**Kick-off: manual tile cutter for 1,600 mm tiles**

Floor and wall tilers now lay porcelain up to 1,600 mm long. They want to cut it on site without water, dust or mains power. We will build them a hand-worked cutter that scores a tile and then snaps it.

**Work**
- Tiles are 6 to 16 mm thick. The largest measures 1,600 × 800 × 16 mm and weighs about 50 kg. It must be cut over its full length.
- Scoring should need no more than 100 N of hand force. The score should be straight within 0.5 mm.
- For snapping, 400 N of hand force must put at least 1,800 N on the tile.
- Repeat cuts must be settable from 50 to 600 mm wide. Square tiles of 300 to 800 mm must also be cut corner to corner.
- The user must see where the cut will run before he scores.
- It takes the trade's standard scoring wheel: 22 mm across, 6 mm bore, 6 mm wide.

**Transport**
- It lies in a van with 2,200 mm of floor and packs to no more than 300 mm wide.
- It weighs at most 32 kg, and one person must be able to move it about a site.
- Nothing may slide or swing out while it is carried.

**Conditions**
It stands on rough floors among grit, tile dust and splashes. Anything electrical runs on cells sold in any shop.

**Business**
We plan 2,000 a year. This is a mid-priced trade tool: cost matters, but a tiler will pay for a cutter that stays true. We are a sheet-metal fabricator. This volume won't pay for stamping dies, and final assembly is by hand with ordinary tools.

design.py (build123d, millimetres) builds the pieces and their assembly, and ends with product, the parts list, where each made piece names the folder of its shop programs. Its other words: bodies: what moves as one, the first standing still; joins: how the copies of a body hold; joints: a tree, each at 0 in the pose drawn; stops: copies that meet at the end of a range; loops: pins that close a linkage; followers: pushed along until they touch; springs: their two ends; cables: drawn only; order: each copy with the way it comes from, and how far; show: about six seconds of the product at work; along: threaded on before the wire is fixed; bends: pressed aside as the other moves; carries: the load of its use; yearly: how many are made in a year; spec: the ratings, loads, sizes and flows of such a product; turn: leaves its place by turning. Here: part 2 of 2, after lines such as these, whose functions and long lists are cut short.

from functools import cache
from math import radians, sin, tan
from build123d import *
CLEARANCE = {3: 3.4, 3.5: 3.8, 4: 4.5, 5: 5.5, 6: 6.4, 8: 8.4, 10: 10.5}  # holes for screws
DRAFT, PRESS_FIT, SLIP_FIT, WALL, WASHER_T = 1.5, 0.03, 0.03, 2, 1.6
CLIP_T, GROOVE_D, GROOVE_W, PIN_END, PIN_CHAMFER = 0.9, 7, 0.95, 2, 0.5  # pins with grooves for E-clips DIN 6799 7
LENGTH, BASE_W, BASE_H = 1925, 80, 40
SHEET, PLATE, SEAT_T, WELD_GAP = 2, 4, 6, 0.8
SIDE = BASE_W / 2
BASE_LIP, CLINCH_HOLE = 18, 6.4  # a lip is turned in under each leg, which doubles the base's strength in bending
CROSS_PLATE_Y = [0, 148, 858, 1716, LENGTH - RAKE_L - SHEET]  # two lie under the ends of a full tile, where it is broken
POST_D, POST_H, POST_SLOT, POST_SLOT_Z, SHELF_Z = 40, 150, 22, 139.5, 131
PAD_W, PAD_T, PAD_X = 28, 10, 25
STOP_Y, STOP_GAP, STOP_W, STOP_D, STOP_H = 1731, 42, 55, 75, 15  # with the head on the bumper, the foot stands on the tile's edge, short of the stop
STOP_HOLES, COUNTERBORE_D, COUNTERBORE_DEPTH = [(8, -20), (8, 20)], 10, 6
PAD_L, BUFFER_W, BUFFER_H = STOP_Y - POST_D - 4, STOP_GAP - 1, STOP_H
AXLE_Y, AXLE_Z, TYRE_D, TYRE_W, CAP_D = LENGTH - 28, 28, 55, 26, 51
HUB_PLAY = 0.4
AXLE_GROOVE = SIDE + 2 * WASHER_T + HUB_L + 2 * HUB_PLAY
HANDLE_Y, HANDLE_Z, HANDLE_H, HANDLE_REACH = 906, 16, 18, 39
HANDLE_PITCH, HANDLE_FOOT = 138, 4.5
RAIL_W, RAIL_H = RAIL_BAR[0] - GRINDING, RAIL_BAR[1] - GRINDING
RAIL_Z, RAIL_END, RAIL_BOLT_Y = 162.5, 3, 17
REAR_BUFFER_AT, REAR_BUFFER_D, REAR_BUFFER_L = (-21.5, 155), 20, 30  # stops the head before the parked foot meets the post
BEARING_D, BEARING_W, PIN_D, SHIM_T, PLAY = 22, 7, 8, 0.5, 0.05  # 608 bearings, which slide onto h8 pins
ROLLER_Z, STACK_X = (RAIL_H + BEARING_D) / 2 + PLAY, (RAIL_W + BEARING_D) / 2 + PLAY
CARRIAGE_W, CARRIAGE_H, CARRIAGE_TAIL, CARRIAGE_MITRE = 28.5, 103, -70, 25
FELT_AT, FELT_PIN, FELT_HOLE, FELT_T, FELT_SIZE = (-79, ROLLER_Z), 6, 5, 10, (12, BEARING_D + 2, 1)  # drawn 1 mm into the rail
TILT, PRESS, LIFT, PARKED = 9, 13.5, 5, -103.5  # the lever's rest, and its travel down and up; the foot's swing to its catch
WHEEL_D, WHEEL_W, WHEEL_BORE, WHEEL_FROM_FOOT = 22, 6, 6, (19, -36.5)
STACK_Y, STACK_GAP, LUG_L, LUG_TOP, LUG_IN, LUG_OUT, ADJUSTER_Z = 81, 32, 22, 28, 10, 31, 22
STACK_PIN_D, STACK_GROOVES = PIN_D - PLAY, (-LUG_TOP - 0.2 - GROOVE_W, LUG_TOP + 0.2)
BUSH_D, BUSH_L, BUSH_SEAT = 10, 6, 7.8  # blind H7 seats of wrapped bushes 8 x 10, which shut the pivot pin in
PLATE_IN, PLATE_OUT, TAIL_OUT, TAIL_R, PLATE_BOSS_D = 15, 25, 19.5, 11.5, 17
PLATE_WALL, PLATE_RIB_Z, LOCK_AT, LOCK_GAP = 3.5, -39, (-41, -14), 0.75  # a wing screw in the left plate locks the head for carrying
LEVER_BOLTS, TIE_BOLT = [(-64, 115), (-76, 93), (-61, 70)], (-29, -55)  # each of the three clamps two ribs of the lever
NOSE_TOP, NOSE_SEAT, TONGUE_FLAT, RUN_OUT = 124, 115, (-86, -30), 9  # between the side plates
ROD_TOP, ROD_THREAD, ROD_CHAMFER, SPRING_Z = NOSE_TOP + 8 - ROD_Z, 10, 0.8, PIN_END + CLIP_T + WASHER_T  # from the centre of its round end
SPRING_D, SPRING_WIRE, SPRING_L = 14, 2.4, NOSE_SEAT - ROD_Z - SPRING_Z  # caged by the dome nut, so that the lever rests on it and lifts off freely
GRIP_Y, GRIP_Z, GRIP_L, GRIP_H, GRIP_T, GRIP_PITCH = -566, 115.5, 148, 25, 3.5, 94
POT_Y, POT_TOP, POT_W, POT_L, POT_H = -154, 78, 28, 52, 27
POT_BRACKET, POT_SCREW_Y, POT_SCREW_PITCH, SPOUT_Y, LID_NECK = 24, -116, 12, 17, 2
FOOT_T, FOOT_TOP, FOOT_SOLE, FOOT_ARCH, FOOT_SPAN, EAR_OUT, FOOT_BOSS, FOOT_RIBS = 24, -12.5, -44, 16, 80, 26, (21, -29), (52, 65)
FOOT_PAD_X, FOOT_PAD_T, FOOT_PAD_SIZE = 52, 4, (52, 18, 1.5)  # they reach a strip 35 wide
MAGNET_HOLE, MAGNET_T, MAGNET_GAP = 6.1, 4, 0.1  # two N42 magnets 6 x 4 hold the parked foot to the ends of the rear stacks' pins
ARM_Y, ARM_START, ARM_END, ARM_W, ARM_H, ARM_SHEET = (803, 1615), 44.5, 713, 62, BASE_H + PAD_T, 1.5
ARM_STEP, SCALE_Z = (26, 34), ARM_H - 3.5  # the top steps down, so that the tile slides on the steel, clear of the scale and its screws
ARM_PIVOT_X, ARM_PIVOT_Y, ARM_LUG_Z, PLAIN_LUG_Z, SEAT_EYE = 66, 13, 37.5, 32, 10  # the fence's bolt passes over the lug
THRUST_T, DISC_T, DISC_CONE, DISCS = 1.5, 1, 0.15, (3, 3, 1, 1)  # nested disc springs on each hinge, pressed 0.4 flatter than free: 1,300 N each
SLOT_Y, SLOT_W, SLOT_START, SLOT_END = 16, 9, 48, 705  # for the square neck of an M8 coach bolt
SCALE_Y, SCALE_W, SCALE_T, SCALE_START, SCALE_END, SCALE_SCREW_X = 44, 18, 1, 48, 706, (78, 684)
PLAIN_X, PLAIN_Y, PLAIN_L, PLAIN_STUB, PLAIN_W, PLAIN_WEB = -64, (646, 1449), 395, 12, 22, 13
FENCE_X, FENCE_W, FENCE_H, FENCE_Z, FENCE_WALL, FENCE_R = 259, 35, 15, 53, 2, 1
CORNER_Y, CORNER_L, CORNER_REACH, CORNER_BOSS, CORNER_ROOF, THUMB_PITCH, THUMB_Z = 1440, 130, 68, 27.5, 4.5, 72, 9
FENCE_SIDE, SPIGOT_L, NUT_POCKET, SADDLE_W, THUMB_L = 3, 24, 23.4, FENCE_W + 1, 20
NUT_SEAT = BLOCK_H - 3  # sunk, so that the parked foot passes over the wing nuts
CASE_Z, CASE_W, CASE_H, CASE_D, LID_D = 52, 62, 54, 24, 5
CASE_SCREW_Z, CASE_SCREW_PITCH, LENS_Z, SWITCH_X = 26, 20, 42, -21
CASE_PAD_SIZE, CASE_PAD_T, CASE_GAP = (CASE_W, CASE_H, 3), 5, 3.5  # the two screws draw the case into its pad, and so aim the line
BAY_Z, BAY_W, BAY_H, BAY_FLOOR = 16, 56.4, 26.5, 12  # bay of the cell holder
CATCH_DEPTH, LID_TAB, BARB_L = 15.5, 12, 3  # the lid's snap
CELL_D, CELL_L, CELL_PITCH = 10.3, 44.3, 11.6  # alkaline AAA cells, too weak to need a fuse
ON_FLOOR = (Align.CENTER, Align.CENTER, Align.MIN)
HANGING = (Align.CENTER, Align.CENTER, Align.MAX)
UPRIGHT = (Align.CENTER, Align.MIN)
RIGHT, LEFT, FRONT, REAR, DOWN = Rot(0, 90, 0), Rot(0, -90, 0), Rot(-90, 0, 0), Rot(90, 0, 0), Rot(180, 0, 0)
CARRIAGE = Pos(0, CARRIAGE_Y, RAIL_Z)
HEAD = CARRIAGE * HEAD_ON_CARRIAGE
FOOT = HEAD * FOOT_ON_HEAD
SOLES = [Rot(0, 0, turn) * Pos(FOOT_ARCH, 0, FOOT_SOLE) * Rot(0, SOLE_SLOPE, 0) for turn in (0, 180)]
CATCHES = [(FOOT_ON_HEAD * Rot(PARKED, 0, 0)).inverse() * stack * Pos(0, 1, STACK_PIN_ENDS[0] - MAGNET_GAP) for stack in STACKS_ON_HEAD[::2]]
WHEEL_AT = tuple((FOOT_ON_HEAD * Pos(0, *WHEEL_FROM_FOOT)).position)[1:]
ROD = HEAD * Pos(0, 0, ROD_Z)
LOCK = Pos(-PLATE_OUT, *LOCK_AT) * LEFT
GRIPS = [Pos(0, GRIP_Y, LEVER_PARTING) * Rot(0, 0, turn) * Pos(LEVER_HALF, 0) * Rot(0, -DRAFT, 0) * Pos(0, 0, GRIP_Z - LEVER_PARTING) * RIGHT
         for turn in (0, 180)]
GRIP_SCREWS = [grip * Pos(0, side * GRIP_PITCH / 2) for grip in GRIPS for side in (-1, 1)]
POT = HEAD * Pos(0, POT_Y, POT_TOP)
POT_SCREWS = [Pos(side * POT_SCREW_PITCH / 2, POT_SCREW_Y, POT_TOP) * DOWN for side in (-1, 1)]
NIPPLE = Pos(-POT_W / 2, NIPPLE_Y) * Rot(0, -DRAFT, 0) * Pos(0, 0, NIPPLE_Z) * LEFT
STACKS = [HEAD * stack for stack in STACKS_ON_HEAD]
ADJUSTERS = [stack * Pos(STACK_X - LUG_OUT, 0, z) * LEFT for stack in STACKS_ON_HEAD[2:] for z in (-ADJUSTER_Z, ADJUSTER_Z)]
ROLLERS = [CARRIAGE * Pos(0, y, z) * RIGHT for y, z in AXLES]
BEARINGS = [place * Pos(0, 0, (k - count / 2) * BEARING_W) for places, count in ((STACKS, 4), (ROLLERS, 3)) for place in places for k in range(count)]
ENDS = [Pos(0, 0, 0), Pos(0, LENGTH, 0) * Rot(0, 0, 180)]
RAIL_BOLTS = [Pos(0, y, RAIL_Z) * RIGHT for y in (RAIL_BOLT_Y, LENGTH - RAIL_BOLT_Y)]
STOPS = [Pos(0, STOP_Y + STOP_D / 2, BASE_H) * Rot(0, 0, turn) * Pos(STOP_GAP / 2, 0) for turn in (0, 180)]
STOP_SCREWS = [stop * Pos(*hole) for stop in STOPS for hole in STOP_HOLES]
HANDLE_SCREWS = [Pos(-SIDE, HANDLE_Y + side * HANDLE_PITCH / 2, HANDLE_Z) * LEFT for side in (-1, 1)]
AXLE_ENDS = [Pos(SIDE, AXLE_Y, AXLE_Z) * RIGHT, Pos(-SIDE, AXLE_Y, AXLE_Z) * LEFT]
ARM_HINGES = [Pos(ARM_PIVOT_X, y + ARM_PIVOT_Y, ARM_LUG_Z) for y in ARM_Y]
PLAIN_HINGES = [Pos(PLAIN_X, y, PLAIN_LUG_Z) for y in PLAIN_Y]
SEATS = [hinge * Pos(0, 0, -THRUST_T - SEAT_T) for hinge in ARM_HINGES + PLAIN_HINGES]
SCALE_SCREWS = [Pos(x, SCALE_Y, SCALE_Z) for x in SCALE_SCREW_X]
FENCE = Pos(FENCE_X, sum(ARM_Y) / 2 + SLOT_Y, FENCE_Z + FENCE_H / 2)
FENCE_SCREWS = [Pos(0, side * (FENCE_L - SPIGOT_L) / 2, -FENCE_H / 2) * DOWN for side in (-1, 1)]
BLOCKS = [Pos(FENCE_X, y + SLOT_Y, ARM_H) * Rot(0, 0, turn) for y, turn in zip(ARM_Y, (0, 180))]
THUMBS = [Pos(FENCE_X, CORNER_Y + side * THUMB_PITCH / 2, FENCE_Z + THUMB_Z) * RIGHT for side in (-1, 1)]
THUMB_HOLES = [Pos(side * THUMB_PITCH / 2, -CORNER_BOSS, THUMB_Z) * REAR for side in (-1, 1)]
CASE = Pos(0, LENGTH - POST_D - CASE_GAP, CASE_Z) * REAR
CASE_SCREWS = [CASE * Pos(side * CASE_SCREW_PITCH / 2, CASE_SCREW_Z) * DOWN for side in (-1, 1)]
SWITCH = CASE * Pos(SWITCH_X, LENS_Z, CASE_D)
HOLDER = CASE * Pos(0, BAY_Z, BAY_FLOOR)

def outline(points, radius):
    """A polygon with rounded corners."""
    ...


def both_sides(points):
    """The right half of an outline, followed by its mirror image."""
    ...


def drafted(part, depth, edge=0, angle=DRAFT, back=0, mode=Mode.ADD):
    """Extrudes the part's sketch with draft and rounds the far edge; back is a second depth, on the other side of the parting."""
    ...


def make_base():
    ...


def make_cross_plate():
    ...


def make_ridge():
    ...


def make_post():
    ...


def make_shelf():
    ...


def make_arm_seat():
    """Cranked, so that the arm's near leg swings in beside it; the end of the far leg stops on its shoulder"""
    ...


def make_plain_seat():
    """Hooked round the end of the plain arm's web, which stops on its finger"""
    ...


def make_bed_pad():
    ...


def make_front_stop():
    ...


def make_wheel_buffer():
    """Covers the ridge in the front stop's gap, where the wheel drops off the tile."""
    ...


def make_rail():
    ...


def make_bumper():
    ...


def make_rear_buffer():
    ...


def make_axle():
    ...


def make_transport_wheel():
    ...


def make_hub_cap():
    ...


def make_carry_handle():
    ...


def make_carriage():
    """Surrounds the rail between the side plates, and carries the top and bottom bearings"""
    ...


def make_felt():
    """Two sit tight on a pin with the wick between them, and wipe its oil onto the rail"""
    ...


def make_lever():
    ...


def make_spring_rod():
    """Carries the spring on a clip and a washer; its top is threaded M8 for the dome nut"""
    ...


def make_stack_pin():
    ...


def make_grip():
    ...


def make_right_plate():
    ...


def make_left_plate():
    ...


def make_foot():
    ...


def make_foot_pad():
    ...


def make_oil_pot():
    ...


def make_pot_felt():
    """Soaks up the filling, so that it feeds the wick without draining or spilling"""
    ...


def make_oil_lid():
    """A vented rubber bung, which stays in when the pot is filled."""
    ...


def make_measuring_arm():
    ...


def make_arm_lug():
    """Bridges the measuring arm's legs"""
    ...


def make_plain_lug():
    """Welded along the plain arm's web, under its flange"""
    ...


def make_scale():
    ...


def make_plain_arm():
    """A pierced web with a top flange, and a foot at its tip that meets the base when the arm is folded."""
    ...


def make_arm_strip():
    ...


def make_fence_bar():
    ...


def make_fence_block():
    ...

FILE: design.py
def corner_stop_moulding():
    end, thumb, back = CORNER_L / 2, THUMB_PITCH / 2, -SADDLE_W / 2 - 4
    with BuildPart() as stop:
        with BuildSketch():  # a right-angled notch with a relief for the tile's corner
            add(outline(both_sides([(thumb - 10, back), (thumb - 8, -CORNER_BOSS), (thumb + 8, -CORNER_BOSS), (thumb + 10, back), (end, back),
                                    (end, CORNER_REACH), (CORNER_REACH - 17, CORNER_REACH), (6, 23), (6, 0)]), 2))
        drafted(stop, FENCE_H + CORNER_ROOF, 1, 1)
        with BuildSketch():  # saddle, nut pockets and hollow prongs
            add(outline([(9, 21), (end - 3, 21), (end - 3, CORNER_REACH - 3), (CORNER_REACH - 15, CORNER_REACH - 3)], 1.5))
            mirror(about=Plane.YZ)
            Rectangle(CORNER_L + 10, SADDLE_W)
            with Locations((0, -NUT_POCKET)), GridLocations(THUMB_PITCH, 0, 2, 1):
                Rectangle(10.6, 10, align=UPRIGHT)
        drafted(stop, FENCE_H, angle=1, mode=Mode.SUBTRACT)
    return stop.part


def make_corner_stop():
    with BuildPart() as stop:
        add(corner_stop_moulding())
        with Locations(THUMB_HOLES):
            Hole(CLEARANCE[6] / 2, 6)
    return stop.part


# Laser

def catch_windows():
    """They leave the ledges for the lid's barbs, and pass the holder's leads beside its tabs"""
    with BuildPart() as windows:
        with BuildSketch(Plane.XY.offset(BAY_FLOOR - WALL)), Locations((0, BAY_Z)), GridLocations(BAY_W - 2, 0, 2, 1):
            Rectangle(3, LID_TAB + 8)
        drafted(windows, CATCH_DEPTH - BAY_FLOOR + WALL, angle=1)
    return windows.part

def make_laser_case():
    front = Plane.XY.offset(CASE_D)
    with BuildPart() as case:
        with BuildSketch():
            RectangleRounded(CASE_W, CASE_H, 3, align=UPRIGHT)
        drafted(case, CASE_D, 1, 1)
        with BuildPart(mode=Mode.SUBTRACT) as hollow:  # room for switch, module and wires, closed by the post
            with BuildSketch(), Locations((0, CASE_H / 2)):
                RectangleRounded(CASE_W - 2 * WALL, CASE_H - 2 * WALL, 1.5)
            drafted(hollow, CASE_D - WALL, 0.8, 1)
            with BuildSketch(front), Locations((0, BAY_Z)):
                Rectangle(CASE_W, BAY_H + 2 * WALL)
            drafted(hollow, BAY_FLOOR - WALL - CASE_D, 1, 1, mode=Mode.SUBTRACT)
        with BuildSketch(front), Locations((0, BAY_Z)):
            RectangleRounded(BAY_W, BAY_H, 1.5)
        drafted(case, BAY_FLOOR - CASE_D, 0.6, 1, mode=Mode.SUBTRACT)
        add(catch_windows(), mode=Mode.SUBTRACT)
        with Locations((0, CASE_SCREW_Z)), GridLocations(CASE_SCREW_PITCH, 0, 2, 1):
            Cone(4, 4.2, BAY_FLOOR - 1, align=ON_FLOOR)
            Cone(2, 1.92, BAY_FLOOR - WALL, align=ON_FLOOR, mode=Mode.SUBTRACT)  # for a heat-set insert M3
        with Locations((0, LENS_Z, CASE_D - 1)):
            Cone(6, 6.2, 9, align=HANGING)
            Cone(4.7, 4.5, 18, mode=Mode.SUBTRACT)  # for a 9 mm laser module
        with Locations((SWITCH_X, LENS_Z, CASE_D)):
            Box(8.6, 13.4, 2 * WALL, mode=Mode.SUBTRACT)  # cut-out of a 10 x 15 rocker switch
    return case.part


def make_case_pad():
    with BuildPart() as pad:
        with BuildSketch():
            with Locations((0, CASE_H / 2)):
                RectangleRounded(*CASE_PAD_SIZE)
            with Locations((0, CASE_SCREW_Z)), GridLocations(CASE_SCREW_PITCH, 0, 2, 1):
                Circle(CLEARANCE[3] / 2, mode=Mode.SUBTRACT)
        extrude(amount=CASE_PAD_T)
    return pad.part


def make_cell_lid():
    side, catch = BAY_W / 2 - 0.2, CATCH_DEPTH - CASE_D - PLAY
    with BuildPart() as lid:
        with BuildSketch():
            Rectangle(2 * side, BAY_H + 2)
        extrude(amount=LID_D, taper=1)
        fillet(lid.edges().group_by(Axis.Z)[-1].filter_by(Axis.X), 4)
        with BuildSketch():
            Rectangle(2 * side - 2.6, BAY_H - 1)
        extrude(amount=LID_D - 1.5, taper=1, mode=Mode.SUBTRACT)
        fillet(lid.edges(Select.LAST).group_by(Axis.Z)[-1].filter_by(Axis.X), 2.5)
        with BuildSketch(Plane.XZ):  # snap tabs, ramped both ways
            Polygon((side, 0), (side - 1.3, 0), (side - 1.1, catch - BARB_L), (side - 0.3, catch - BARB_L),
                    (side + 0.55, catch - 1), (side + 0.55, catch - 0.6), (side, catch + 0.1), align=None)
            mirror(about=Plane.YZ)
        extrude(amount=LID_TAB / 2, both=True)
    return lid.part


# Bought parts

def make_ring(outside, bore, height):
    with BuildPart() as ring:
        Cylinder(outside / 2, height, align=ON_FLOOR)
        if bore:
            Hole(bore / 2)
    return ring.part


def make_clip():
    with BuildPart() as clip:
        add(make_ring(14, GROOVE_D, CLIP_T))
        Box(7, 6.3, CLIP_T, align=(Align.MIN, Align.CENTER, Align.MIN), mode=Mode.SUBTRACT)
    return clip.part


def make_disc_spring():
    with BuildPart() as spring:
        with BuildSketch(Plane.XZ):
            Polygon((4.1, DISC_CONE), (10, 0), (10, DISC_T), (4.1, DISC_T + DISC_CONE), align=None)
        revolve()
    return spring.part


def make_screw(d, length, head_d, head_h, key, head="cap"):
    """A screw with a cap, button or countersunk head; key is its socket, or 0 for a cross recess."""
    top = 0 if head == "countersunk" else head_h
    with BuildPart() as screw:
        if head == "countersunk":
            Cone(d / 2, head_d / 2, head_h, align=HANGING)
        else:
            Cylinder(head_d / 2, head_h, align=ON_FLOOR)
            fillet(screw.edges().sort_by(Axis.Z)[-1], head_h * (0.1 if head == "cap" else 0.8))
        Cylinder(d / 2, length, align=HANGING)
        with BuildSketch(Plane.XY.offset(top)):
            if key:
                RegularPolygon(key / 2, 6, major_radius=False)
            else:
                Rectangle(d, d / 5)
                Rectangle(d / 5, d)
        extrude(amount=-0.55 * head_h, mode=Mode.SUBTRACT)
    return screw.part


def make_hexagon(flats, height):
    with BuildPart() as hexagon:
        Cylinder(0.58 * flats, height, align=ON_FLOOR)
        chamfer(hexagon.edges().filter_by(GeomType.CIRCLE), 0.07 * flats)
        with BuildSketch():
            RegularPolygon(flats / 2, 6, major_radius=False)
        extrude(amount=height, mode=Mode.INTERSECT)
    return hexagon.part


def make_bolt(d, length, flats, head_h):
    with BuildPart() as bolt:
        add(make_hexagon(flats, head_h))
        Cylinder(d / 2, length, align=HANGING)
    return bolt.part


def make_nut(d, flats, height, collar=0):
    with BuildPart() as nut:
        add(make_hexagon(flats, height))
        if collar:
            with Locations((0, 0, height)):
                Cone(0.47 * flats, 0.4 * flats, collar, align=ON_FLOOR)
        Hole(d / 2)
    return nut.part


def make_clinch_nut():
    with BuildPart() as nut:
        Cylinder(4.35, 2, align=ON_FLOOR)
        Cylinder(CLINCH_HOLE / 2, 0.9, align=HANGING)
        Hole(2.5)
    return nut.part


def make_insert():
    with BuildPart() as insert:
        Cylinder(2, 6, align=HANGING)
        Hole(1.5)
    return insert.part


def make_dome_nut():
    with BuildPart() as nut:
        Cylinder(6.15, 16, align=ON_FLOOR)
        fillet(nut.edges().sort_by(Axis.Z)[-1], 6)
        add(make_hexagon(13, 6.4))
        Hole(4, 9.6)
    return nut.part


def make_wing_nut():
    with BuildPart() as nut:
        Cone(8, 6.4, 10.4, align=ON_FLOOR)
        with BuildSketch(Plane.XZ):
            add(outline([(4, 3), (8, 3), (15.5, 10), (20.5, 18.5), (13.5, 21.3), (5, 11)], 1.5))
            mirror(about=Plane.YZ)
        extrude(amount=1.6, both=True)
        Hole(4)
    return nut.part


def make_coach_bolt():
    with BuildPart() as bolt:
        Cylinder(10, 4.4, align=ON_FLOOR)
        fillet(bolt.edges().sort_by(Axis.Z)[-1], 4)
        Box(8, 8, 5, align=HANGING)
        Cylinder(4, 30, align=HANGING)
    return bolt.part

def make_thumb_knob():
    with BuildPart() as knob:
        with BuildSketch():
            Circle(7)
            SlotOverall(34, 9)
        extrude(amount=9)
        fillet(knob.edges().group_by(Axis.Z)[-1], 1.5)
        add(make_hexagon(10, 4), mode=Mode.SUBTRACT)
    return knob.part


def make_outer_ring():
    with BuildPart() as ring:
        add(make_ring(BEARING_D, 12.6, BEARING_W))
        with Locations((0, 0, 0), (0, 0, BEARING_W)):
            Cylinder(9.5, 0.6, mode=Mode.SUBTRACT)
    return ring.part


def make_scoring_wheel():
    with BuildPart() as wheel:
        with BuildSketch(Plane.XZ):
            Polygon((4.53, -2.5), (WHEEL_D / 2 - 2, -2.5), (WHEEL_D / 2, 0), (WHEEL_D / 2 - 2, 2.5), (4.53, 2.5), align=None)
        revolve()
    return wheel.part


def make_oil_nipple():
    with BuildPart() as nipple:
        Cylinder(3, 6, align=HANGING)
        Cylinder(3.5, 1, align=ON_FLOOR)
        Cylinder(1.25, 1, align=ON_FLOOR, mode=Mode.SUBTRACT)
        with Locations((0, 0, -0.7)):
            Sphere(1.5)
    return nipple.part


def make_laser_module():
    with BuildPart() as module:
        Cylinder(4.5, 21, align=HANGING)
        Hole(1.5, 1)
    return module.part


def make_switch():
    with BuildPart() as switch:
        Box(10.5, 15, 1.5, align=ON_FLOOR)
        Box(8.4, 13.2, 10, align=HANGING)
        with BuildSketch(Plane.YZ):
            Polygon(*both_sides([(6.6, -6), (7.2, -WALL - 0.05)]), align=None)  # its barbs
        extrude(amount=2, both=True)
        with Locations((0, 0, -10)), GridLocations(0, 5, 1, 2):
            Box(3, 0.6, 5, align=HANGING)
        Box(7.4, 12, 8, mode=Mode.SUBTRACT)
    return switch.part


def make_rocker():
    with BuildPart() as rocker:
        with BuildSketch(Plane.YZ):
            Polygon((-5.3, -1), (5.3, -1), (5.3, 4.5), (0, 3), (-5.3, 2.5), align=None)
        extrude(amount=3.6, both=True)
    return rocker.part


def make_cell_holder():
    with BuildPart() as holder:
        Box(52, 24.5, 12.5, align=ON_FLOOR)
        with Locations((0, 0, 1.5)), GridLocations(0, CELL_PITCH, 1, 2):
            Box(CELL_L, CELL_D + 0.3, 12, align=ON_FLOOR, mode=Mode.SUBTRACT)  # AAA cells between its contacts
    return holder.part


def make_cell():
    with BuildPart() as cell:
        Cylinder(CELL_D / 2, CELL_L - 1.2, align=ON_FLOOR)
        Cylinder(1.85, CELL_L, align=ON_FLOOR)
    return cell.part


def copies(piece, places, *lifts):
    """A piece at each place, once for each lift along the place's own axis."""
    return [place * Pos(0, 0, lift) * piece for place in places for lift in lifts or (0,)]


if __name__ == "__main__":
    washer_8, shim, lock_nut_8 = make_ring(16, 8.4, WASHER_T), make_ring(14, 8.1, SHIM_T), make_nut(8, 13, 6.8, 2.4)
    clip, disc = make_clip(), make_disc_spring()
    under_seats = [seat * DOWN for seat in SEATS]
    under_discs = [seat * Pos(0, 0, count * DISC_T + DISC_CONE) for seat, count in zip(under_seats, DISCS)]
    scoring_axle, foot_axle, felt_axle = HEAD * Pos(0, *WHEEL_AT) * RIGHT, FOOT * RIGHT, CARRIAGE * Pos(0, *FELT_AT) * Plane.YZ.location
    thumb_heads = [thumb * Pos(0, 0, FENCE_W / 2 + THUMB_L) for thumb in THUMBS] + [HEAD * LOCK * Pos(0, 0, RAIL_W / 2 + LOCK_GAP + THUMB_L - PLATE_OUT)]
    assembly = Compound(children=[
        Pos(0, 0, 0) * make_base(),  # Base-1
        *copies(make_cross_plate(), [Pos(0, y + SHEET, 0) * REAR for y in CROSS_PLATE_Y]),  # Cross plate
        Pos(0, 0, BASE_H) * make_ridge(),  # Ridge-1
        *copies(make_post(), ENDS, BASE_H),  # Post
        *copies(make_shelf(), ENDS, SHELF_Z),  # Shelf
        *copies(make_arm_seat(), SEATS[:2]),  # Arm seat
        *copies(make_plain_seat(), SEATS[2:]),  # Plain seat
        *copies(make_bed_pad(), [Pos(x, STOP_Y - PAD_L / 2, BASE_H) for x in (PAD_X, -PAD_X)]),  # Bed pad
        *copies(make_front_stop(), STOPS),  # Front stop
        *copies(make_screw(5, 16, 8.5, 5, 4), STOP_SCREWS, STOP_H - COUNTERBORE_DEPTH),  # Stop screw
        Pos(0, STOP_Y, BASE_H) * make_wheel_buffer(),  # Wheel buffer-1
        Pos(-SIDE, HANDLE_Y, HANDLE_Z - HANDLE_H / 2) * Rot(0, 0, 90) * make_carry_handle(),  # Carry handle-1
        *copies(make_screw(5, 10, 9.5, 2.75, 3, "button"), HANDLE_SCREWS, HANDLE_FOOT - 0.1),  # Handle screw
        *copies(make_clinch_nut(), [screw * DOWN for screw in STOP_SCREWS + HANDLE_SCREWS], SHEET),  # Clinch nut

        Pos(0, 0, RAIL_Z) * make_rail(),  # Rail-1
        Pos(0, LENGTH - POST_D, RAIL_Z) * REAR * make_bumper(),  # Bumper-1
        Pos(REAR_BUFFER_AT[0], POST_D, REAR_BUFFER_AT[1]) * FRONT * make_rear_buffer(),  # Rear buffer-1
        *copies(make_bolt(10, 90, 16, 6.4), RAIL_BOLTS, SIDE + 1),  # Rail bolt
        *copies(make_nut(10, 16, 8.4), RAIL_BOLTS, RAIL_W / 2, PLATE - SIDE),  # Rail nut
        *copies(make_nut(10, 16, 5), RAIL_BOLTS, -SIDE - 5),  # Thin nut
        CARRIAGE * make_carriage(),  # Carriage-1
        ROLLERS[0] * Pos(0, 0, -22.5) * make_ring(PIN_D, 0, 45),  # Pivot pin-1
        *copies(make_ring(PIN_D, 0, 28), ROLLERS[1:], -14),  # Roller pin
        *copies(make_ring(12.5, PIN_D, BEARING_W), BEARINGS),  # Inner ring
        *copies(make_outer_ring(), BEARINGS),  # Outer ring
        *copies(washer_8, STACKS, -2 * BEARING_W - WASHER_T, 2 * BEARING_W),  # Washer M8
        *copies(shim, ROLLERS, -1.5 * BEARING_W - SHIM_T, 1.5 * BEARING_W),  # Shim
        *copies(shim, ROLLERS[:1], CARRIAGE_W / 2, -CARRIAGE_W / 2 - SHIM_T),  # Shim
        *copies(make_felt(), [felt_axle], -FELT_T, 0),  # Felt
        felt_axle * Pos(0, 0, -14) * make_ring(FELT_PIN, 0, 28),  # Felt pin-1

        HEAD * make_lever(),  # Lever-1
        ROD * make_spring_rod(),  # Spring rod-1
        ROD * Pos(0, 0, PIN_END) * clip,  # Clip-1
        ROD * Pos(0, 0, PIN_END + CLIP_T) * washer_8,  # Washer M8-9
        ROD * Pos(0, 0, SPRING_Z) * make_ring(SPRING_D, SPRING_D - 2 * SPRING_WIRE, SPRING_L),  # Return spring-1
        HEAD * Pos(0, 0, NOSE_TOP) * make_dome_nut(),  # Dome nut-1
        *copies(make_grip(), [HEAD * grip for grip in GRIPS]),  # Grip
        *copies(make_screw(4, 12, 8.96, 2.48, 2.5, "countersunk"), [HEAD * screw for screw in GRIP_SCREWS], GRIP_T),  # Grip screw
        POT * make_oil_pot(),  # Oil pot-1
        POT * Pos(0, 0, WALL - POT_H) * make_pot_felt(),  # Pot felt-1
        POT * NIPPLE * make_oil_nipple(),  # Oil nipple-1
        POT * make_oil_lid(),  # Oil lid-1
        *copies(make_screw(3, 10, 5.7, 1.65, 2, "button"), [HEAD * screw for screw in POT_SCREWS], WALL),  # Pot screw
        HEAD * make_right_plate(),  # Right plate-1
        HEAD * make_left_plate(),  # Left plate-1
        *copies(make_ring(BUSH_D + 0.04, PIN_D + PLAY, BUSH_L), ROLLERS[:1], PLATE_IN, -PLATE_IN - BUSH_L),  # Pivot bush
        *copies(make_screw(6, 50, 10.5, 3.3, 4, "button"), [HEAD * Pos(0, *bolt) * LEFT for bolt in LEVER_BOLTS + [TIE_BOLT]], PLATE_OUT),  # Plate screw
        *copies(make_stack_pin(), STACKS),  # Stack pin
        *copies(clip, [stack * Rot(0, 0, turn) for stack, turn in zip(STACKS, (180, 180, 0, 0))], *STACK_GROOVES),  # Clip
        *copies(make_screw(4, 12, 7, 4, 3), [HEAD * adjuster for adjuster in ADJUSTERS], STACK_X + STACK_PIN_D / 2 + 12 - LUG_OUT),  # Adjuster
        *copies(make_nut(4, 7, 3.2), [HEAD * adjuster * Rot(0, 0, 30) for adjuster in ADJUSTERS]),  # Adjuster nut
        scoring_axle * make_scoring_wheel(),  # Scoring wheel-1
        scoring_axle * Pos(0, 0, -WHEEL_W / 2) * make_ring(9, WHEEL_BORE, WHEEL_W),  # Wheel hub-1
        scoring_axle * DOWN * Pos(0, 0, TAIL_OUT) * make_screw(6, 50, 10, 6, 5),  # Wheel bolt-1
        scoring_axle * Pos(0, 0, TAIL_OUT) * Rot(0, 0, 30) * make_nut(6, 10, 5.2, 1.8),  # Lock nut M6-1
        FOOT * make_foot(),  # Breaker foot-1
        *copies(make_foot_pad(), [FOOT * sole * Pos(FOOT_PAD_X - FOOT_ARCH, 0, -FOOT_PAD_T) for sole in SOLES]),  # Foot pad
        *copies(make_ring(6, 0, MAGNET_T), [FOOT * catch for catch in CATCHES], -MAGNET_T),  # Magnet
        foot_axle * DOWN * Pos(0, 0, EAR_OUT) * make_screw(8, 65, 14, 4.4, 5, "button"),  # Foot bolt-1
        foot_axle * Pos(0, 0, EAR_OUT) * lock_nut_8,  # Lock nut M8-1

        *copies(make_measuring_arm(), [Pos(0, y, 0) for y in ARM_Y]),  # Measuring arm
        *copies(make_arm_lug(), ARM_HINGES),  # Arm lug
        *copies(make_scale(), [Pos(0, y + SCALE_Y, SCALE_Z) for y in ARM_Y]),  # Scale
        *copies(make_screw(3, 8, 5.7, 1.65, 2, "button"), [Pos(0, y) * screw for y in ARM_Y for screw in SCALE_SCREWS], SCALE_T),  # Scale screw
        *copies(make_nut(3, 5.5, 2.4, 1.6), [Pos(0, y) * screw * DOWN for y in ARM_Y for screw in SCALE_SCREWS], ARM_SHEET),  # Lock nut M3

        *copies(make_plain_arm(), [Pos(PLAIN_X, y, 0) for y in PLAIN_Y]),  # Plain arm
        *copies(make_plain_lug(), PLAIN_HINGES),  # Plain lug
        *copies(make_arm_strip(), [Pos(PLAIN_X, y, BASE_H) for y in PLAIN_Y]),  # Arm strip
        *copies(make_ring(8, 0, 30), [hinge * DOWN for hinge in ARM_HINGES + PLAIN_HINGES], -PLATE),  # Arm stud
        *copies(make_ring(2 * SEAT_EYE, 8.2, THRUST_T), SEATS, SEAT_T),  # Thrust washer
        *[seat * Pos(0, 0, k * DISC_T) * disc for seat, count in zip(under_seats, DISCS) for k in range(count)],  # Disc spring
        *copies(washer_8, under_discs),  # Washer M8
        *copies(lock_nut_8, under_discs, WASHER_T),  # Lock nut M8

        FENCE * make_fence_bar(),  # Fence bar-1
        *copies(make_fence_block(), BLOCKS),  # Fence block
        *copies(make_screw(3.5, 9.5, 6.6, 2.9, 0, "button"), [FENCE * screw for screw in FENCE_SCREWS]),  # Block screw
        *copies(make_coach_bolt(), [block * DOWN for block in BLOCKS], ARM_SHEET),  # Coach bolt
        *copies(make_wing_nut(), [block * Rot(0, 0, turn) for block, turn in zip(BLOCKS, (115, 70))], NUT_SEAT),  # Wing nut
        Pos(FENCE_X, CORNER_Y, FENCE_Z) * Rot(0, 0, 90) * make_corner_stop(),  # Corner stop-1
        *copies(make_nut(6, 10, 5.2), THUMBS, NUT_POCKET - 5.45),  # Thumb nut
        *copies(make_bolt(6, THUMB_L, 10, 4), thumb_heads),  # Thumb screw
        *copies(make_thumb_knob(), thumb_heads),  # Thumb knob

        CASE * make_laser_case(),  # Laser case-1
        CASE * Pos(0, 0, -CASE_GAP) * make_case_pad(),  # Case pad-1
        *copies(make_insert(), CASE_SCREWS),  # Insert
        *copies(make_screw(3, 12, 5.7, 1.65, 2, "button"), CASE_SCREWS, CASE_GAP + PLATE),  # Case screw
        CASE * Pos(0, LENS_Z, CASE_D + 1.5) * make_laser_module(),  # Laser module-1
        SWITCH * make_switch(),  # Switch-1
        SWITCH * make_rocker(),  # Rocker-1
        HOLDER * make_cell_holder(),  # Cell holder-1
        *copies(make_cell(), [HOLDER * Rot(0, 0, turn) * Pos(-CELL_L / 2, CELL_PITCH / 2, 1.5 + CELL_D / 2) * RIGHT for turn in (0, 180)]),  # Cell
        CASE * Pos(0, BAY_Z, CASE_D) * make_cell_lid(),  # Cell lid-1

        Pos(0, AXLE_Y, AXLE_Z) * RIGHT * make_axle(),  # Axle-1
        *copies(make_transport_wheel(), AXLE_ENDS, WASHER_T + HUB_PLAY),  # Transport wheel
        *copies(make_hub_cap(), AXLE_ENDS, WASHER_T + HUB_PLAY + TYRE_W),  # Hub cap
        *copies(washer_8, AXLE_ENDS, 0, AXLE_GROOVE - SIDE - WASHER_T),  # Washer M8
        *copies(clip, AXLE_ENDS, AXLE_GROOVE - SIDE),  # Clip
    ])


def named(piece, *numbers):
    return [f"{piece}-{n}" for n in numbers]


def first(piece, count):
    return named(piece, *range(1, count + 1))


def rings(*numbers):
    return named("Inner ring", *numbers) + named("Outer ring", *numbers)


def point(place, *local):
    return list((place * Pos(*local)).position)


def way(place, *local):
    return list((Rot(*place.orientation) * Pos(*local)).position)


def put(direction, travel, *steps):
    return [{"put": [step] if isinstance(step, str) else step, "from": direction, "travel": travel} for step in steps]


def group(name, start, steps):
    return [{"group": name, "steps": [{"put": [start]}] + steps}]


def joint(name, kind, on, moves, place, axis, **more):
    return {"name": name, "type": kind, "on": on, "moves": moves, "at": list(place.position), "axis": axis, **more}


def thread(d, pitch, start, end, male=True):
    return {"threads": [{"male": male, "d": d, "pitch": pitch, "from": [0, 0, start], "to": [0, 0, end]}]}

def lead(finish, *points):
    return {"d": 1, "finish": finish, "through": [["frame", point(CASE, *p), way(CASE, *d)] for p, d in points]}


X, Y, Z, X_, Y_, Z_ = [1, 0, 0], [0, 1, 0], [0, 0, 1], [-1, 0, 0], [0, -1, 0], [0, 0, -1]
UP, UNDER, STACK_UP, STACK_UNDER = way(HEAD, *Z), way(HEAD, *Z_), way(STACKS[0], *Z), way(STACKS[0], *Z_)
YELLOW, BLACK, STEEL = "#f2a31d paint", "black plastic", "structural steel S355"
STROKE = [POST_D + REAR_BUFFER_L + PLAY - point(STACKS[2], 0, -LUG_L / 2, -LUG_TOP)[1],  # the lugs meet the rear buffer and the bumper
          LENGTH - POST_D - PAD_T - PLAY - point(STACKS[1], 0, LUG_L / 2, LUG_TOP)[1]]
AXLE_PINS = ["Pivot pin-1"] + first("Roller pin", 3)
SLACK = {"wing nut 1": 180, "wing nut 2": 180}
ROLLER_RINGS = [range(k, k + 4) for k in range(1, 17, 4)] + [range(k, k + 3) for k in range(17, 29, 3)]
MADE = [
    (STEEL, YELLOW, ["Base", "Cross plate", "Ridge", "Post", "Shelf", "Arm seat", "Plain seat", "Measuring arm", "Arm lug", "Plain arm", "Plain lug"]),
    ("steel C45", "chrome", ["Rail"]),
    ("free-cutting steel 11SMnPb30", "zinc steel", ["Axle", "Spring rod"]),
    ("cold-heading steel C10C", "zinc steel", ["Stack pin"]),
    ("aluminium A380", YELLOW, ["Right plate", "Left plate", "Breaker foot"]),
    ("aluminium A380", "#a9b1bd paint", ["Lever"]),
    ("aluminium 6061-T6", "aluminium", ["Front stop"]),
    ("aluminium 6061-T6", "black anodised", ["Carriage"]),
    ("aluminium 6063-T6", "black anodised", ["Fence bar"]),
    ("aluminium 5052-H32", "black anodised", ["Scale"]),
    ("foam", "black rubber", ["Bed pad", "Arm strip", "Case pad"]),  # closed-cell sponge rubber
    ("rubber NBR", "black rubber", ["Bumper", "Rear buffer", "Wheel buffer", "Foot pad", "Oil lid"]),
    ("felt", "dark grey felt", ["Felt", "Pot felt"]),
    ("spring steel", "blackened steel", ["Return spring"]),
    ("PP", BLACK, ["Grip", "Oil pot"]),
    ("PA6", BLACK, ["Transport wheel"]),
    ("PP", "#a01c38 plastic", ["Hub cap"]),
    ("PA6-GF30", BLACK, ["Carry handle", "Fence block", "Corner stop"]),
    ("ABS", BLACK, ["Laser case", "Cell lid"])]
STANDARD = {
    "Stop screw": "ISO4762 M5x16", "Handle screw": "ISO7380 M5x10", "Pot screw": "ISO7380 M3x10", "Grip screw": "ISO10642 M4x12",
    "Adjuster": "ISO4762 M4x12", "Block screw": "TAPPING 3.5x9.5", "Case screw": "ISO7380 M3x12", "Insert": "INSERT M3x6",
    "Rail bolt": "ISO4017 M10x90 10.9", "Rail nut": "ISO4032 M10", "Thin nut": "ISO4035 M10", "Arm stud": "STUD M8x30", "Clinch nut": "CLINCH M5",
    "Thumb nut": "ISO4032 M6", "Dome nut": "DIN1587 M8", "Lock nut M3": "ISO10511 M3", "Lock nut M6": "ISO7040 M6", "Lock nut M8": "ISO7040 M8",
    "Washer M8": "ISO7089 M8", "Clip": "DIN6799 7", "Felt pin": "ISO2338 6x28", "Pivot pin": "ISO2338 8x45", "Roller pin": "ISO2338 8x28",
    "Magnet": "MAGNET 6x4", "Cell": "CELL AAA"}
PLATED = {"Plate screw": "ISO7380 M6x50", "Foot bolt": "ISO7380 M8x65", "Wheel bolt": "ISO4762 M6x50", "Scale screw": "ISO7380 M3x8"}
BLACKENED = {"Wing nut": "DIN315 M8", "Adjuster nut": "ISO4032 M4"}
UNITS = {  # bought as one; piece: (material, finish)
    "sealed ball bearing 608-2RS C3": {ring: ("bearing steel 100Cr6", "steel") for ring in ("Inner ring", "Outer ring")},
    "carbide scoring wheel 22 x 6 x 6 with its own bearing": {"Scoring wheel": ("tungsten carbide", "steel"), "Wheel hub": ("steel", "steel")},
    "shim ring DIN 988 8 x 14 x 0.5": {"Shim": ("steel", "zinc steel")},
    "wrapped bronze bush 8 x 10 x 6": {"Pivot bush": ("phosphor bronze", "bronze")},
    "bronze thrust washer 8 x 20 x 1.5": {"Thrust washer": ("phosphor bronze", "bronze")},
    "disc spring DIN 2093 20 x 8.2 x 1, free height 1.55": {"Disc spring": ("spring steel", "blackened steel")},
    "press-in ball oiler DIN 3410 F6": {"Oil nipple": ("brass", "brass")},
    "coach bolt DIN 603 M8x30": {"Coach bolt": ("steel", "zinc steel")},
    "wing screw M6x20 with plastic wings": {"Thumb screw": ("steel", "zinc steel"), "Thumb knob": ("PA6", BLACK)},
    "red line laser module 9 x 21, class 2, with current-limiting driver and polarity diode, 3 V 0.1 W": {"Laser module": ("brass", "chrome")},
    "snap-in rocker switch 10 x 15, 3 A": {"Switch": ("PA6", BLACK), "Rocker": ("PA6", "#d0202c plastic")},
    "cell holder 2 x AAA in series, with leads": {"Cell holder": ("ABS", BLACK)}}
THREADS = {"Coach bolt": thread(8, 1.25, -8, -30), "Thumb screw": thread(6, 1, 0, -THUMB_L), "Spring rod": thread(8, 1.25, ROD_TOP, ROD_TOP - ROD_THREAD)}

product = {
    "name": "Manual tile cutter, 1600 mm",
    "yearly": 2000,
    "pieces": {
        **{name: {"folder": name.lower().replace(" ", "_"), "material": material, "finish": finish, **THREADS.get(name, {})}
           for material, finish, names in MADE for name in names},
        **{name: {"bought": size} for name, size in STANDARD.items()},
        **{name: {"bought": size, "finish": "zinc steel"} for name, size in PLATED.items()},
        **{name: {"bought": size, "finish": "blackened steel"} for name, size in BLACKENED.items()},
        **{name: {"bought": unit, "material": material, "finish": finish, **THREADS.get(name, {})}
           for unit, pieces in UNITS.items() for name, (material, finish) in pieces.items()}},
    "bodies": {
        "frame": ["Base-1"],
        "carriage": ["Carriage-1", "Felt pin-1", *AXLE_PINS, *first("Felt", 2), *named("Inner ring", *range(17, 29)), *first("Shim", 10)],
        "head": ["Lever-1", "Right plate-1", "Left plate-1", "Return spring-1", "Oil pot-1", "Pot felt-1", "Oil nipple-1", "Oil lid-1", "Wheel hub-1",
                 "Wheel bolt-1", "Lock nut M6-1", *first("Grip", 2), *first("Grip screw", 4), *first("Pot screw", 2), *first("Pivot bush", 2),
                 *first("Plate screw", 4), *first("Stack pin", 4), *named("Clip", *range(2, 10)), *first("Adjuster", 4), *first("Adjuster nut", 4),
                 *first("Inner ring", 16), *first("Washer M8", 8)],
        "spring rod": ["Spring rod-1", "Clip-1", "Washer M8-9", "Dome nut-1"],
        "head lock": ["Thumb screw-3", "Thumb knob-3"],
        **{f"roller {k}": named("Outer ring", *numbers) for k, numbers in enumerate(ROLLER_RINGS, 1)},
        "scoring wheel": ["Scoring wheel-1"],
        "foot": ["Breaker foot-1", *first("Foot pad", 2), *first("Magnet", 2), "Foot bolt-1", "Lock nut M8-1"],
        "fence": ["Fence bar-1", *first("Fence block", 2), *first("Block screw", 2)],
        "corner stop": ["Corner stop-1", *first("Thumb nut", 2)],
        "rocker": ["Rocker-1"],
        **{f"{body} {k}": members for k in (1, 2) for body, members in {
            "measuring arm": [f"Measuring arm-{k}", f"Arm lug-{k}", f"Arm stud-{k}", f"Lock nut M8-{k + 1}", f"Washer M8-{k + 9}",
                              f"Scale-{k}", *named("Scale screw", 2 * k - 1, 2 * k), *named("Lock nut M3", 2 * k - 1, 2 * k)],
            "plain arm": [f"Plain arm-{k}", f"Plain lug-{k}", f"Arm strip-{k}", f"Arm stud-{k + 2}", f"Lock nut M8-{k + 3}", f"Washer M8-{k + 11}"],
            "coach bolt": [f"Coach bolt-{k}"],
            "wing nut": [f"Wing nut-{k}"],
            "thumb screw": [f"Thumb screw-{k}", f"Thumb knob-{k}"],
            "transport wheel": [f"Transport wheel-{k}", f"Hub cap-{k}"]}.items()}},
    "joins": [  # the plate, grip, pot and case screws also have thread locker
        # MIG fillets, stitched along the ridge; no beads drawn
        *[[copy, "Base-1", "weld"] for copy in first("Cross plate", 5) + ["Ridge-1"] + first("Post", 2) + first("Arm seat", 2) + first("Plain seat", 2)],
        # self-clinching, pressed into the flat sheet, which flows into ribs and grooves that are not drawn
        *[[nut, "Base-1", "press"] for nut in first("Clinch nut", 6)],
        *[[stud, lug, "press"] for stud, lug in zip(first("Arm stud", 4), first("Arm lug", 2) + first("Plain lug", 2))],
        *[join for k, plate in enumerate(("Right plate-1", "Left plate-1"), 1) for join in (
            [f"Shelf-{k}", f"Post-{k}", "weld"], [f"Arm lug-{k}", f"Measuring arm-{k}", "weld"], [f"Plain lug-{k}", f"Plain arm-{k}", "weld"],
            [f"Bed pad-{k}", "Base-1", "glue"], [f"Arm strip-{k}", f"Plain arm-{k}", "glue"], [f"Foot pad-{k}", "Breaker foot-1", "glue"],
            [f"Magnet-{k}", "Breaker foot-1", "glue"], [f"Pivot bush-{k}", plate, "press"], [f"Felt-{k}", "Felt pin-1", "press"],
            [f"Insert-{k}", "Laser case-1", "press"], [f"Hub cap-{k}", f"Transport wheel-{k}", "snap"])],
        *[[pin, "Carriage-1", "glue"] for pin in AXLE_PINS],  # pushed in by hand, with retaining compound
        ["Dome nut-1", "Spring rod-1", "glue"],  # thread locker, once it is set to the lever's rest
        ["Oil nipple-1", "Oil pot-1", "press"], ["Oil lid-1", "Oil pot-1", "press"], ["Felt pin-1", "Carriage-1", "press"],
        ["Wheel buffer-1", "Base-1", "glue"], ["Rear buffer-1", "Post-1", "glue"], ["Bumper-1", "Post-2", "glue"], ["Case pad-1", "Post-2", "glue"],
        ["Laser module-1", "Laser case-1", "glue"],  # with its line upright; the case's screws aim it on the machine
        ["Cell holder-1", "Laser case-1", "glue"], ["Switch-1", "Laser case-1", "snap"], ["Cell lid-1", "Laser case-1", "snap"]],
    "joints": [
        joint("stroke", "slide", "frame", "carriage", CARRIAGE, Y, range=STROKE),
        # lifted past its rest, the lever brings the parked foot against the rail, which tips it off its magnets
        joint("press", "hinge", "carriage", "head", ROLLERS[0], X, range=[-LIFT, PRESS], holds_by="hand"),
        joint("spring rod", "slide", "head", "spring rod", ROD, UP, range=[0, 9]),  # it also rocks 4 degrees
        joint("head lock", "screw", "head", "head lock", HEAD * LOCK, X_, pitch=1, range=[-LOCK_GAP * 360, 16 * 360], comes_out=True),
        joint("foot", "hinge", "head", "foot", FOOT, X, range=[PARKED, 0], holds_by="hand"),  # it hangs free; parked, its magnets hold it
        joint("scoring wheel", "hinge", "head", "scoring wheel", HEAD * Pos(0, *WHEEL_AT), X),
        *[joint(f"roller {k}", "hinge", "head", f"roller {k}", stack, STACK_UP) for k, stack in enumerate(STACKS, 1)],
        *[joint(f"roller {k}", "hinge", "carriage", f"roller {k}", roller, X) for k, roller in enumerate(ROLLERS, 5)],
        # the disc springs give a drag of 9 N m on a measuring arm, three times its weight's moment when carried, and 3 N m on a plain one
        *[joint(f"measuring arm {k}", "hinge", "frame", f"measuring arm {k}", hinge, Z_, range=[0, 91], after={**SLACK, "stroke": STROKE[1]},
                holds_by=[f"Disc spring-{sum(DISCS[:k])}", f"Washer M8-{k + 9}"]) for k, hinge in enumerate(ARM_HINGES, 1)],
        *[joint(f"plain arm {k}", "hinge", "frame", f"plain arm {k}", hinge, Z, range=[0, 91],
                holds_by=[f"Disc spring-{sum(DISCS[:k + 2])}", f"Washer M8-{k + 11}"]) for k, hinge in enumerate(PLAIN_HINGES, 1)],
        joint("fence", "slide", "measuring arm 1", "coach bolt 1", BLOCKS[0], X, range=[SLOT_START + 4 - FENCE_X, SLOT_END - 4 - FENCE_X],
              after={**SLACK, "foot": PARKED}, holds_by=["Coach bolt-1", "Measuring arm-1"]),
        # the swivels only follow the arms through a quarter turn, and the wing nuts clamp them
        joint("rear swivel", "hinge", "coach bolt 1", "fence", BLOCKS[0], Z),
        joint("front swivel", "hinge", "fence", "coach bolt 2", BLOCKS[1], Z),
        *[joint(f"wing nut {k}", "screw", f"coach bolt {k}", f"wing nut {k}", block, Z, pitch=1.25, range=[0, 11 * 360], comes_out=True)
          for k, block in enumerate(BLOCKS, 1)],
        # an open saddle, which runs from wing nut to wing nut
        joint("corner stop", "slide", "fence", "corner stop", Pos(FENCE_X, CORNER_Y, FENCE_Z), Y, range=[-540, 110], lifts_off=True,
              after={"thumb screw 1": 90, "thumb screw 2": 90}, holds_by=["Thumb screw-1", "Fence bar-1"]),
        *[joint(f"thumb screw {k}", "screw", "corner stop", f"thumb screw {k}", thumb, X, pitch=1, range=[0, 6 * 360], comes_out=True)
          for k, thumb in enumerate(THUMBS, 1)],
        *[joint(f"transport wheel {k}", "hinge", "frame", f"transport wheel {k}", end, X) for k, end in enumerate(AXLE_ENDS, 1)],
        joint("switch", "hinge", "frame", "rocker", SWITCH, X_, range=[0, 20])],
    "loops": [{"between": ["measuring arm 2", "coach bolt 2"], "type": "slot", "at": list(BLOCKS[1].position), "axis": Z, "along": X}],
    "followers": [{"joint": "spring rod", "between": ["Spring rod-1", "Carriage-1"], "toward": -1}],
    "bends": [["Wheel buffer-1", "Scoring wheel-1"]],  # it catches the wheel 3 degrees before the lever's heel lands
    "stops": [
        {"joint": "stroke", "at": STROKE[0], "between": ["Left plate-1", "Rear buffer-1"]},
        {"joint": "stroke", "at": STROKE[1], "between": ["Right plate-1", "Bumper-1"]},
        {"joint": "press", "at": -LIFT, "between": ["Right plate-1", "Carriage-1"]},
        {"joint": "press", "at": PRESS, "between": ["Lever-1", "Carriage-1"]},
        {"joint": "spring rod", "at": 0, "between": ["Dome nut-1", "Lever-1"]},
        {"joint": "head lock", "at": -LOCK_GAP * 360, "between": ["Thumb screw-3", "Rail-1"]},
        {"joint": "foot", "at": 0, "between": ["Breaker foot-1", "Right plate-1"]},
        {"joint": "foot", "at": PARKED, "between": ["Breaker foot-1", "Stack pin-1"]},
        *[{"joint": f"measuring arm {k}", "at": 0, "between": [f"Measuring arm-{k}", f"Arm seat-{k}"]} for k in (1, 2)],
        *[{"joint": f"plain arm {k}", "at": 0, "between": [f"Plain arm-{k}", f"Plain seat-{k}"]} for k in (1, 2)]],
    "springs": [{"copy": "Return spring-1", "from": ["spring rod", point(ROD, 0, 0, SPRING_Z)], "to": ["head", point(HEAD, 0, 0, NOSE_SEAT)]}],
    "cables": [
        {"d": 4, "finish": "black rubber",  # sleeved oil wick
         "through": [["head", point(POT, 0, SPOUT_Y, WALL - POT_H), UNDER], ["carriage", point(CARRIAGE, 0, FELT_AT[0] - FELT_SIZE[0] / 2, ROLLER_Z), Y]]},
        lead("red plastic", ((-26.6, BAY_Z + 8, BAY_FLOOR + 2), Z_), ((-25, 31, 4), Y), ((SWITCH_X, LENS_Z - 2.5, CASE_D - 15), Z)),  # holder's plus to the switch
        lead("red plastic", ((SWITCH_X, LENS_Z + 2.5, CASE_D - 15), Z_), ((-11, LENS_Z, 2.2), X), ((-2, LENS_Z, CASE_D - 19.5), Z)),  # switch to module
        lead(BLACK, ((2, LENS_Z, CASE_D - 19.5), Z_), ((0, 25, 3), Y_), ((-15, BAY_Z - 8, 4), X_), ((-26.6, BAY_Z - 8, BAY_FLOOR + 2), Z))],  # module to minus
    "order": [
        *group("frame", "Base-1", [{"put": first("Clinch nut", 4), "path": [[0, 0, -5], [0, 200, 0]]},
                                   {"put": named("Clinch nut", 5, 6), "path": [[30, 0, 0], [0, 0, -30]]},
                                   *[{"put": [f"Cross plate-{k}"], "turn": {"at": [0, y + SHEET / 2, 0], "axis": Z, "angle": 90}, "from": Z_, "travel": 45}
                                     for k, y in enumerate(CROSS_PLATE_Y, 1)]]
               + put(Z, 30, "Ridge-1", first("Post", 2)) + put(Y_, 45, "Shelf-1") + put(Y, 45, "Shelf-2")
               + put(X, 20, first("Arm seat", 2)) + put(X_, 20, first("Plain seat", 2))),
        {"put": ["@frame"]},
        *put(Z, 30, first("Front stop", 2), first("Stop screw", 4), "Wheel buffer-1", first("Bed pad", 2)), *put(Y, 20, "Rear buffer-1"),
        *put(X_, 45, "Carry handle-1", first("Handle screw", 2)),

        *group("carriage", "Carriage-1", [
            step for k, (side, pin) in enumerate(zip((Y, Y, Y_, Y_), AXLE_PINS))
            for step in put(side, 50, *map(rings, ROLLER_RINGS[k + 4]), named("Shim", 2 * k + 1, 2 * k + 2)) + put(X, 50, pin)]
            + put(X, 15, "Shim-9") + put(X_, 15, "Shim-10") + put(Y_, 30, *first("Felt", 2)) + put(X, 30, "Felt pin-1")),
        *group("spring rod", "Spring rod-1", put(X_, 15, "Clip-1") + put(UP, 90, "Washer M8-9", "Return spring-1")),

        *group("lever", "Lever-1", put(UNDER, 90, "@spring rod") + put(UP, 20, "Dome nut-1")
               + put(way(HEAD * GRIPS[0], *Z), 20, "Grip-1", named("Grip screw", 1, 2))
               + put(way(HEAD * GRIPS[1], *Z), 20, "Grip-2", named("Grip screw", 3, 4))),
        *group("oiler", "Oil pot-1", put(UP, 30, "Pot felt-1", "Oil lid-1") + put(way(POT * NIPPLE, *Z), 15, "Oil nipple-1")),
        *group("left plate", "Left plate-1", put(X, 15, "Pivot bush-2")),
        *group("foot", "Breaker foot-1", put(way(FOOT * CATCHES[0], *Z), 15, first("Magnet", 2)) + put(Z_, 10, first("Foot pad", 2))),
        *[step for k in range(1, 5) for step in group(f"adjuster-{k}", f"Adjuster-{k}", put(X, 15, f"Adjuster nut-{k}"))],
        *group("head", "Right plate-1", put(X_, 15, "Pivot bush-1") + put(X_, 50, "@carriage") + put(UP, 100, "@lever")
               + put(X_, 60, "@left plate", first("Plate screw", 4))
               + [step for k, side in enumerate((X, X, X_, X_))
                  for step in put(side, 30, *map(rings, ROLLER_RINGS[k]), named("Washer M8", 2 * k + 1, 2 * k + 2))]
               + put(STACK_UNDER, 130, first("Stack pin", 4)) + put(X, 20, named("Clip", 2, 3, 4, 5)) + put(X_, 20, named("Clip", 6, 7, 8, 9))
               + put(X_, 25, first("@adjuster", 4), ["Thumb screw-3", "Thumb knob-3"]) + put(UNDER, 40, "@oiler", first("Pot screw", 2))
               + put(Z_, 40, ["Scoring wheel-1", "Wheel hub-1"]) + put(X_, 70, "Wheel bolt-1") + put(X, 20, "Lock nut M6-1")
               + put(Y_, 40, "@foot") + put(X_, 70, "Foot bolt-1") + put(X, 20, "Lock nut M8-1")),
        *group("rail", "Rail-1", put(Y, 1250, "@head") + put(Y, 60, "Bumper-1")),
        *put(Z, 80, "@rail", first("Rail nut", 4)), *put(X, 100, first("Rail bolt", 2)), *put(X_, 20, first("Thin nut", 2)),

        *[step for k in (1, 2) for step in
          group(f"measuring arm {k}", f"Arm lug-{k}", put(Z, 60, f"Arm stud-{k}", f"Measuring arm-{k}", f"Scale-{k}", named("Scale screw", 2 * k - 1, 2 * k))
                + put(Z_, 50, named("Lock nut M3", 2 * k - 1, 2 * k)))
          + group(f"plain arm {k}", f"Plain lug-{k}", put(Z, 40, f"Arm stud-{k + 2}", f"Plain arm-{k}", f"Arm strip-{k}"))],
        *put(Z, 60, first("Thrust washer", 4), "@measuring arm 1", "@measuring arm 2", "@plain arm 1", "@plain arm 2"),
        *put(Z_, 40, *first("Disc spring", sum(DISCS)), named("Washer M8", 10, 11, 12, 13), named("Lock nut M8", 2, 3, 4, 5)),
        *group("fence", "Fence bar-1", put(Y_, 30, "Fence block-1") + put(Y, 30, "Fence block-2") + put(Z_, 20, first("Block screw", 2))),
        *group("corner stop", "Corner stop-1", put(Z_, 20, first("Thumb nut", 2))
               + put(X, 20, ["Thumb screw-1", "Thumb knob-1"], ["Thumb screw-2", "Thumb knob-2"])),
        *put(Z, 40, "@fence"), *put(Z_, 90, first("Coach bolt", 2)), *put(Z, 30, first("Wing nut", 2), "@corner stop"),

        *group("laser", "Laser case-1", put(Y, 15, first("Insert", 2))
               + put(Y_, 30, "Laser module-1", ["Switch-1", "Rocker-1"], "Cell holder-1", first("Cell", 2), "Cell lid-1")),
        *put(Y_, 30, "Case pad-1", "@laser"), *put(Y, 50, first("Case screw", 2)),
        *put(X, 150, "Axle-1"), *put(X, 40, "Washer M8-14", "Transport wheel-1", "Washer M8-15"), *put(X_, 40, "Washer M8-16", "Transport wheel-2", "Washer M8-17"),
        {"put": ["Clip-10"], "path": [[0, 0, 12], [20, 0, 0]]}, {"put": ["Clip-11"], "path": [[0, 0, -12], [-20, 0, 0]]},
        *put(X, 20, "Hub cap-1"), *put(X_, 20, "Hub cap-2")],
    "show": [
        {"move": {**SLACK, "switch": 20}, "seconds": 0.4}, {"light": True, "seconds": 0.2},
        {"move": {"fence": 140, "foot": PARKED, "stroke": STROKE[0]}, "seconds": 1.3}, {"move": {"wing nut 1": 0, "wing nut 2": 0, "press": 6}, "seconds": 0.4},
        {"move": {"stroke": STROKE[1] - 2}, "seconds": 1.8}, {"move": {"press": -1}, "seconds": 0.3},
        {"move": {"press": -LIFT, "foot": PARKED + 25}, "seconds": 0.2}, {"move": {"foot": 0}, "seconds": 0.3},
        {"move": {"press": 4}, "seconds": 0.5}, {"move": {"press": 0}, "seconds": 0.3}, {"move": {"stroke": 0}, "seconds": 0.7}],
    "carries": [{"on": ["Ridge-1"] + first("Bed pad", 2), "newtons": 500}],  # a porcelain tile of 1600 x 800 x 16
    "spec": {
        "size": [None, LENGTH, None], "grams": 28000, "volts": 3,
        "work": [{"drive": "stroke", "by": "arm", "out": "stroke", "travel": 1600, "newtons": 30}],
        "loads": [{"joint": "press", "newtons": 400}, {"on": "Breaker foot-1", "newtons": 2500, "way": Z},
                  {"on": "Carry handle-1", "newtons": 280, "way": X_}]},
}
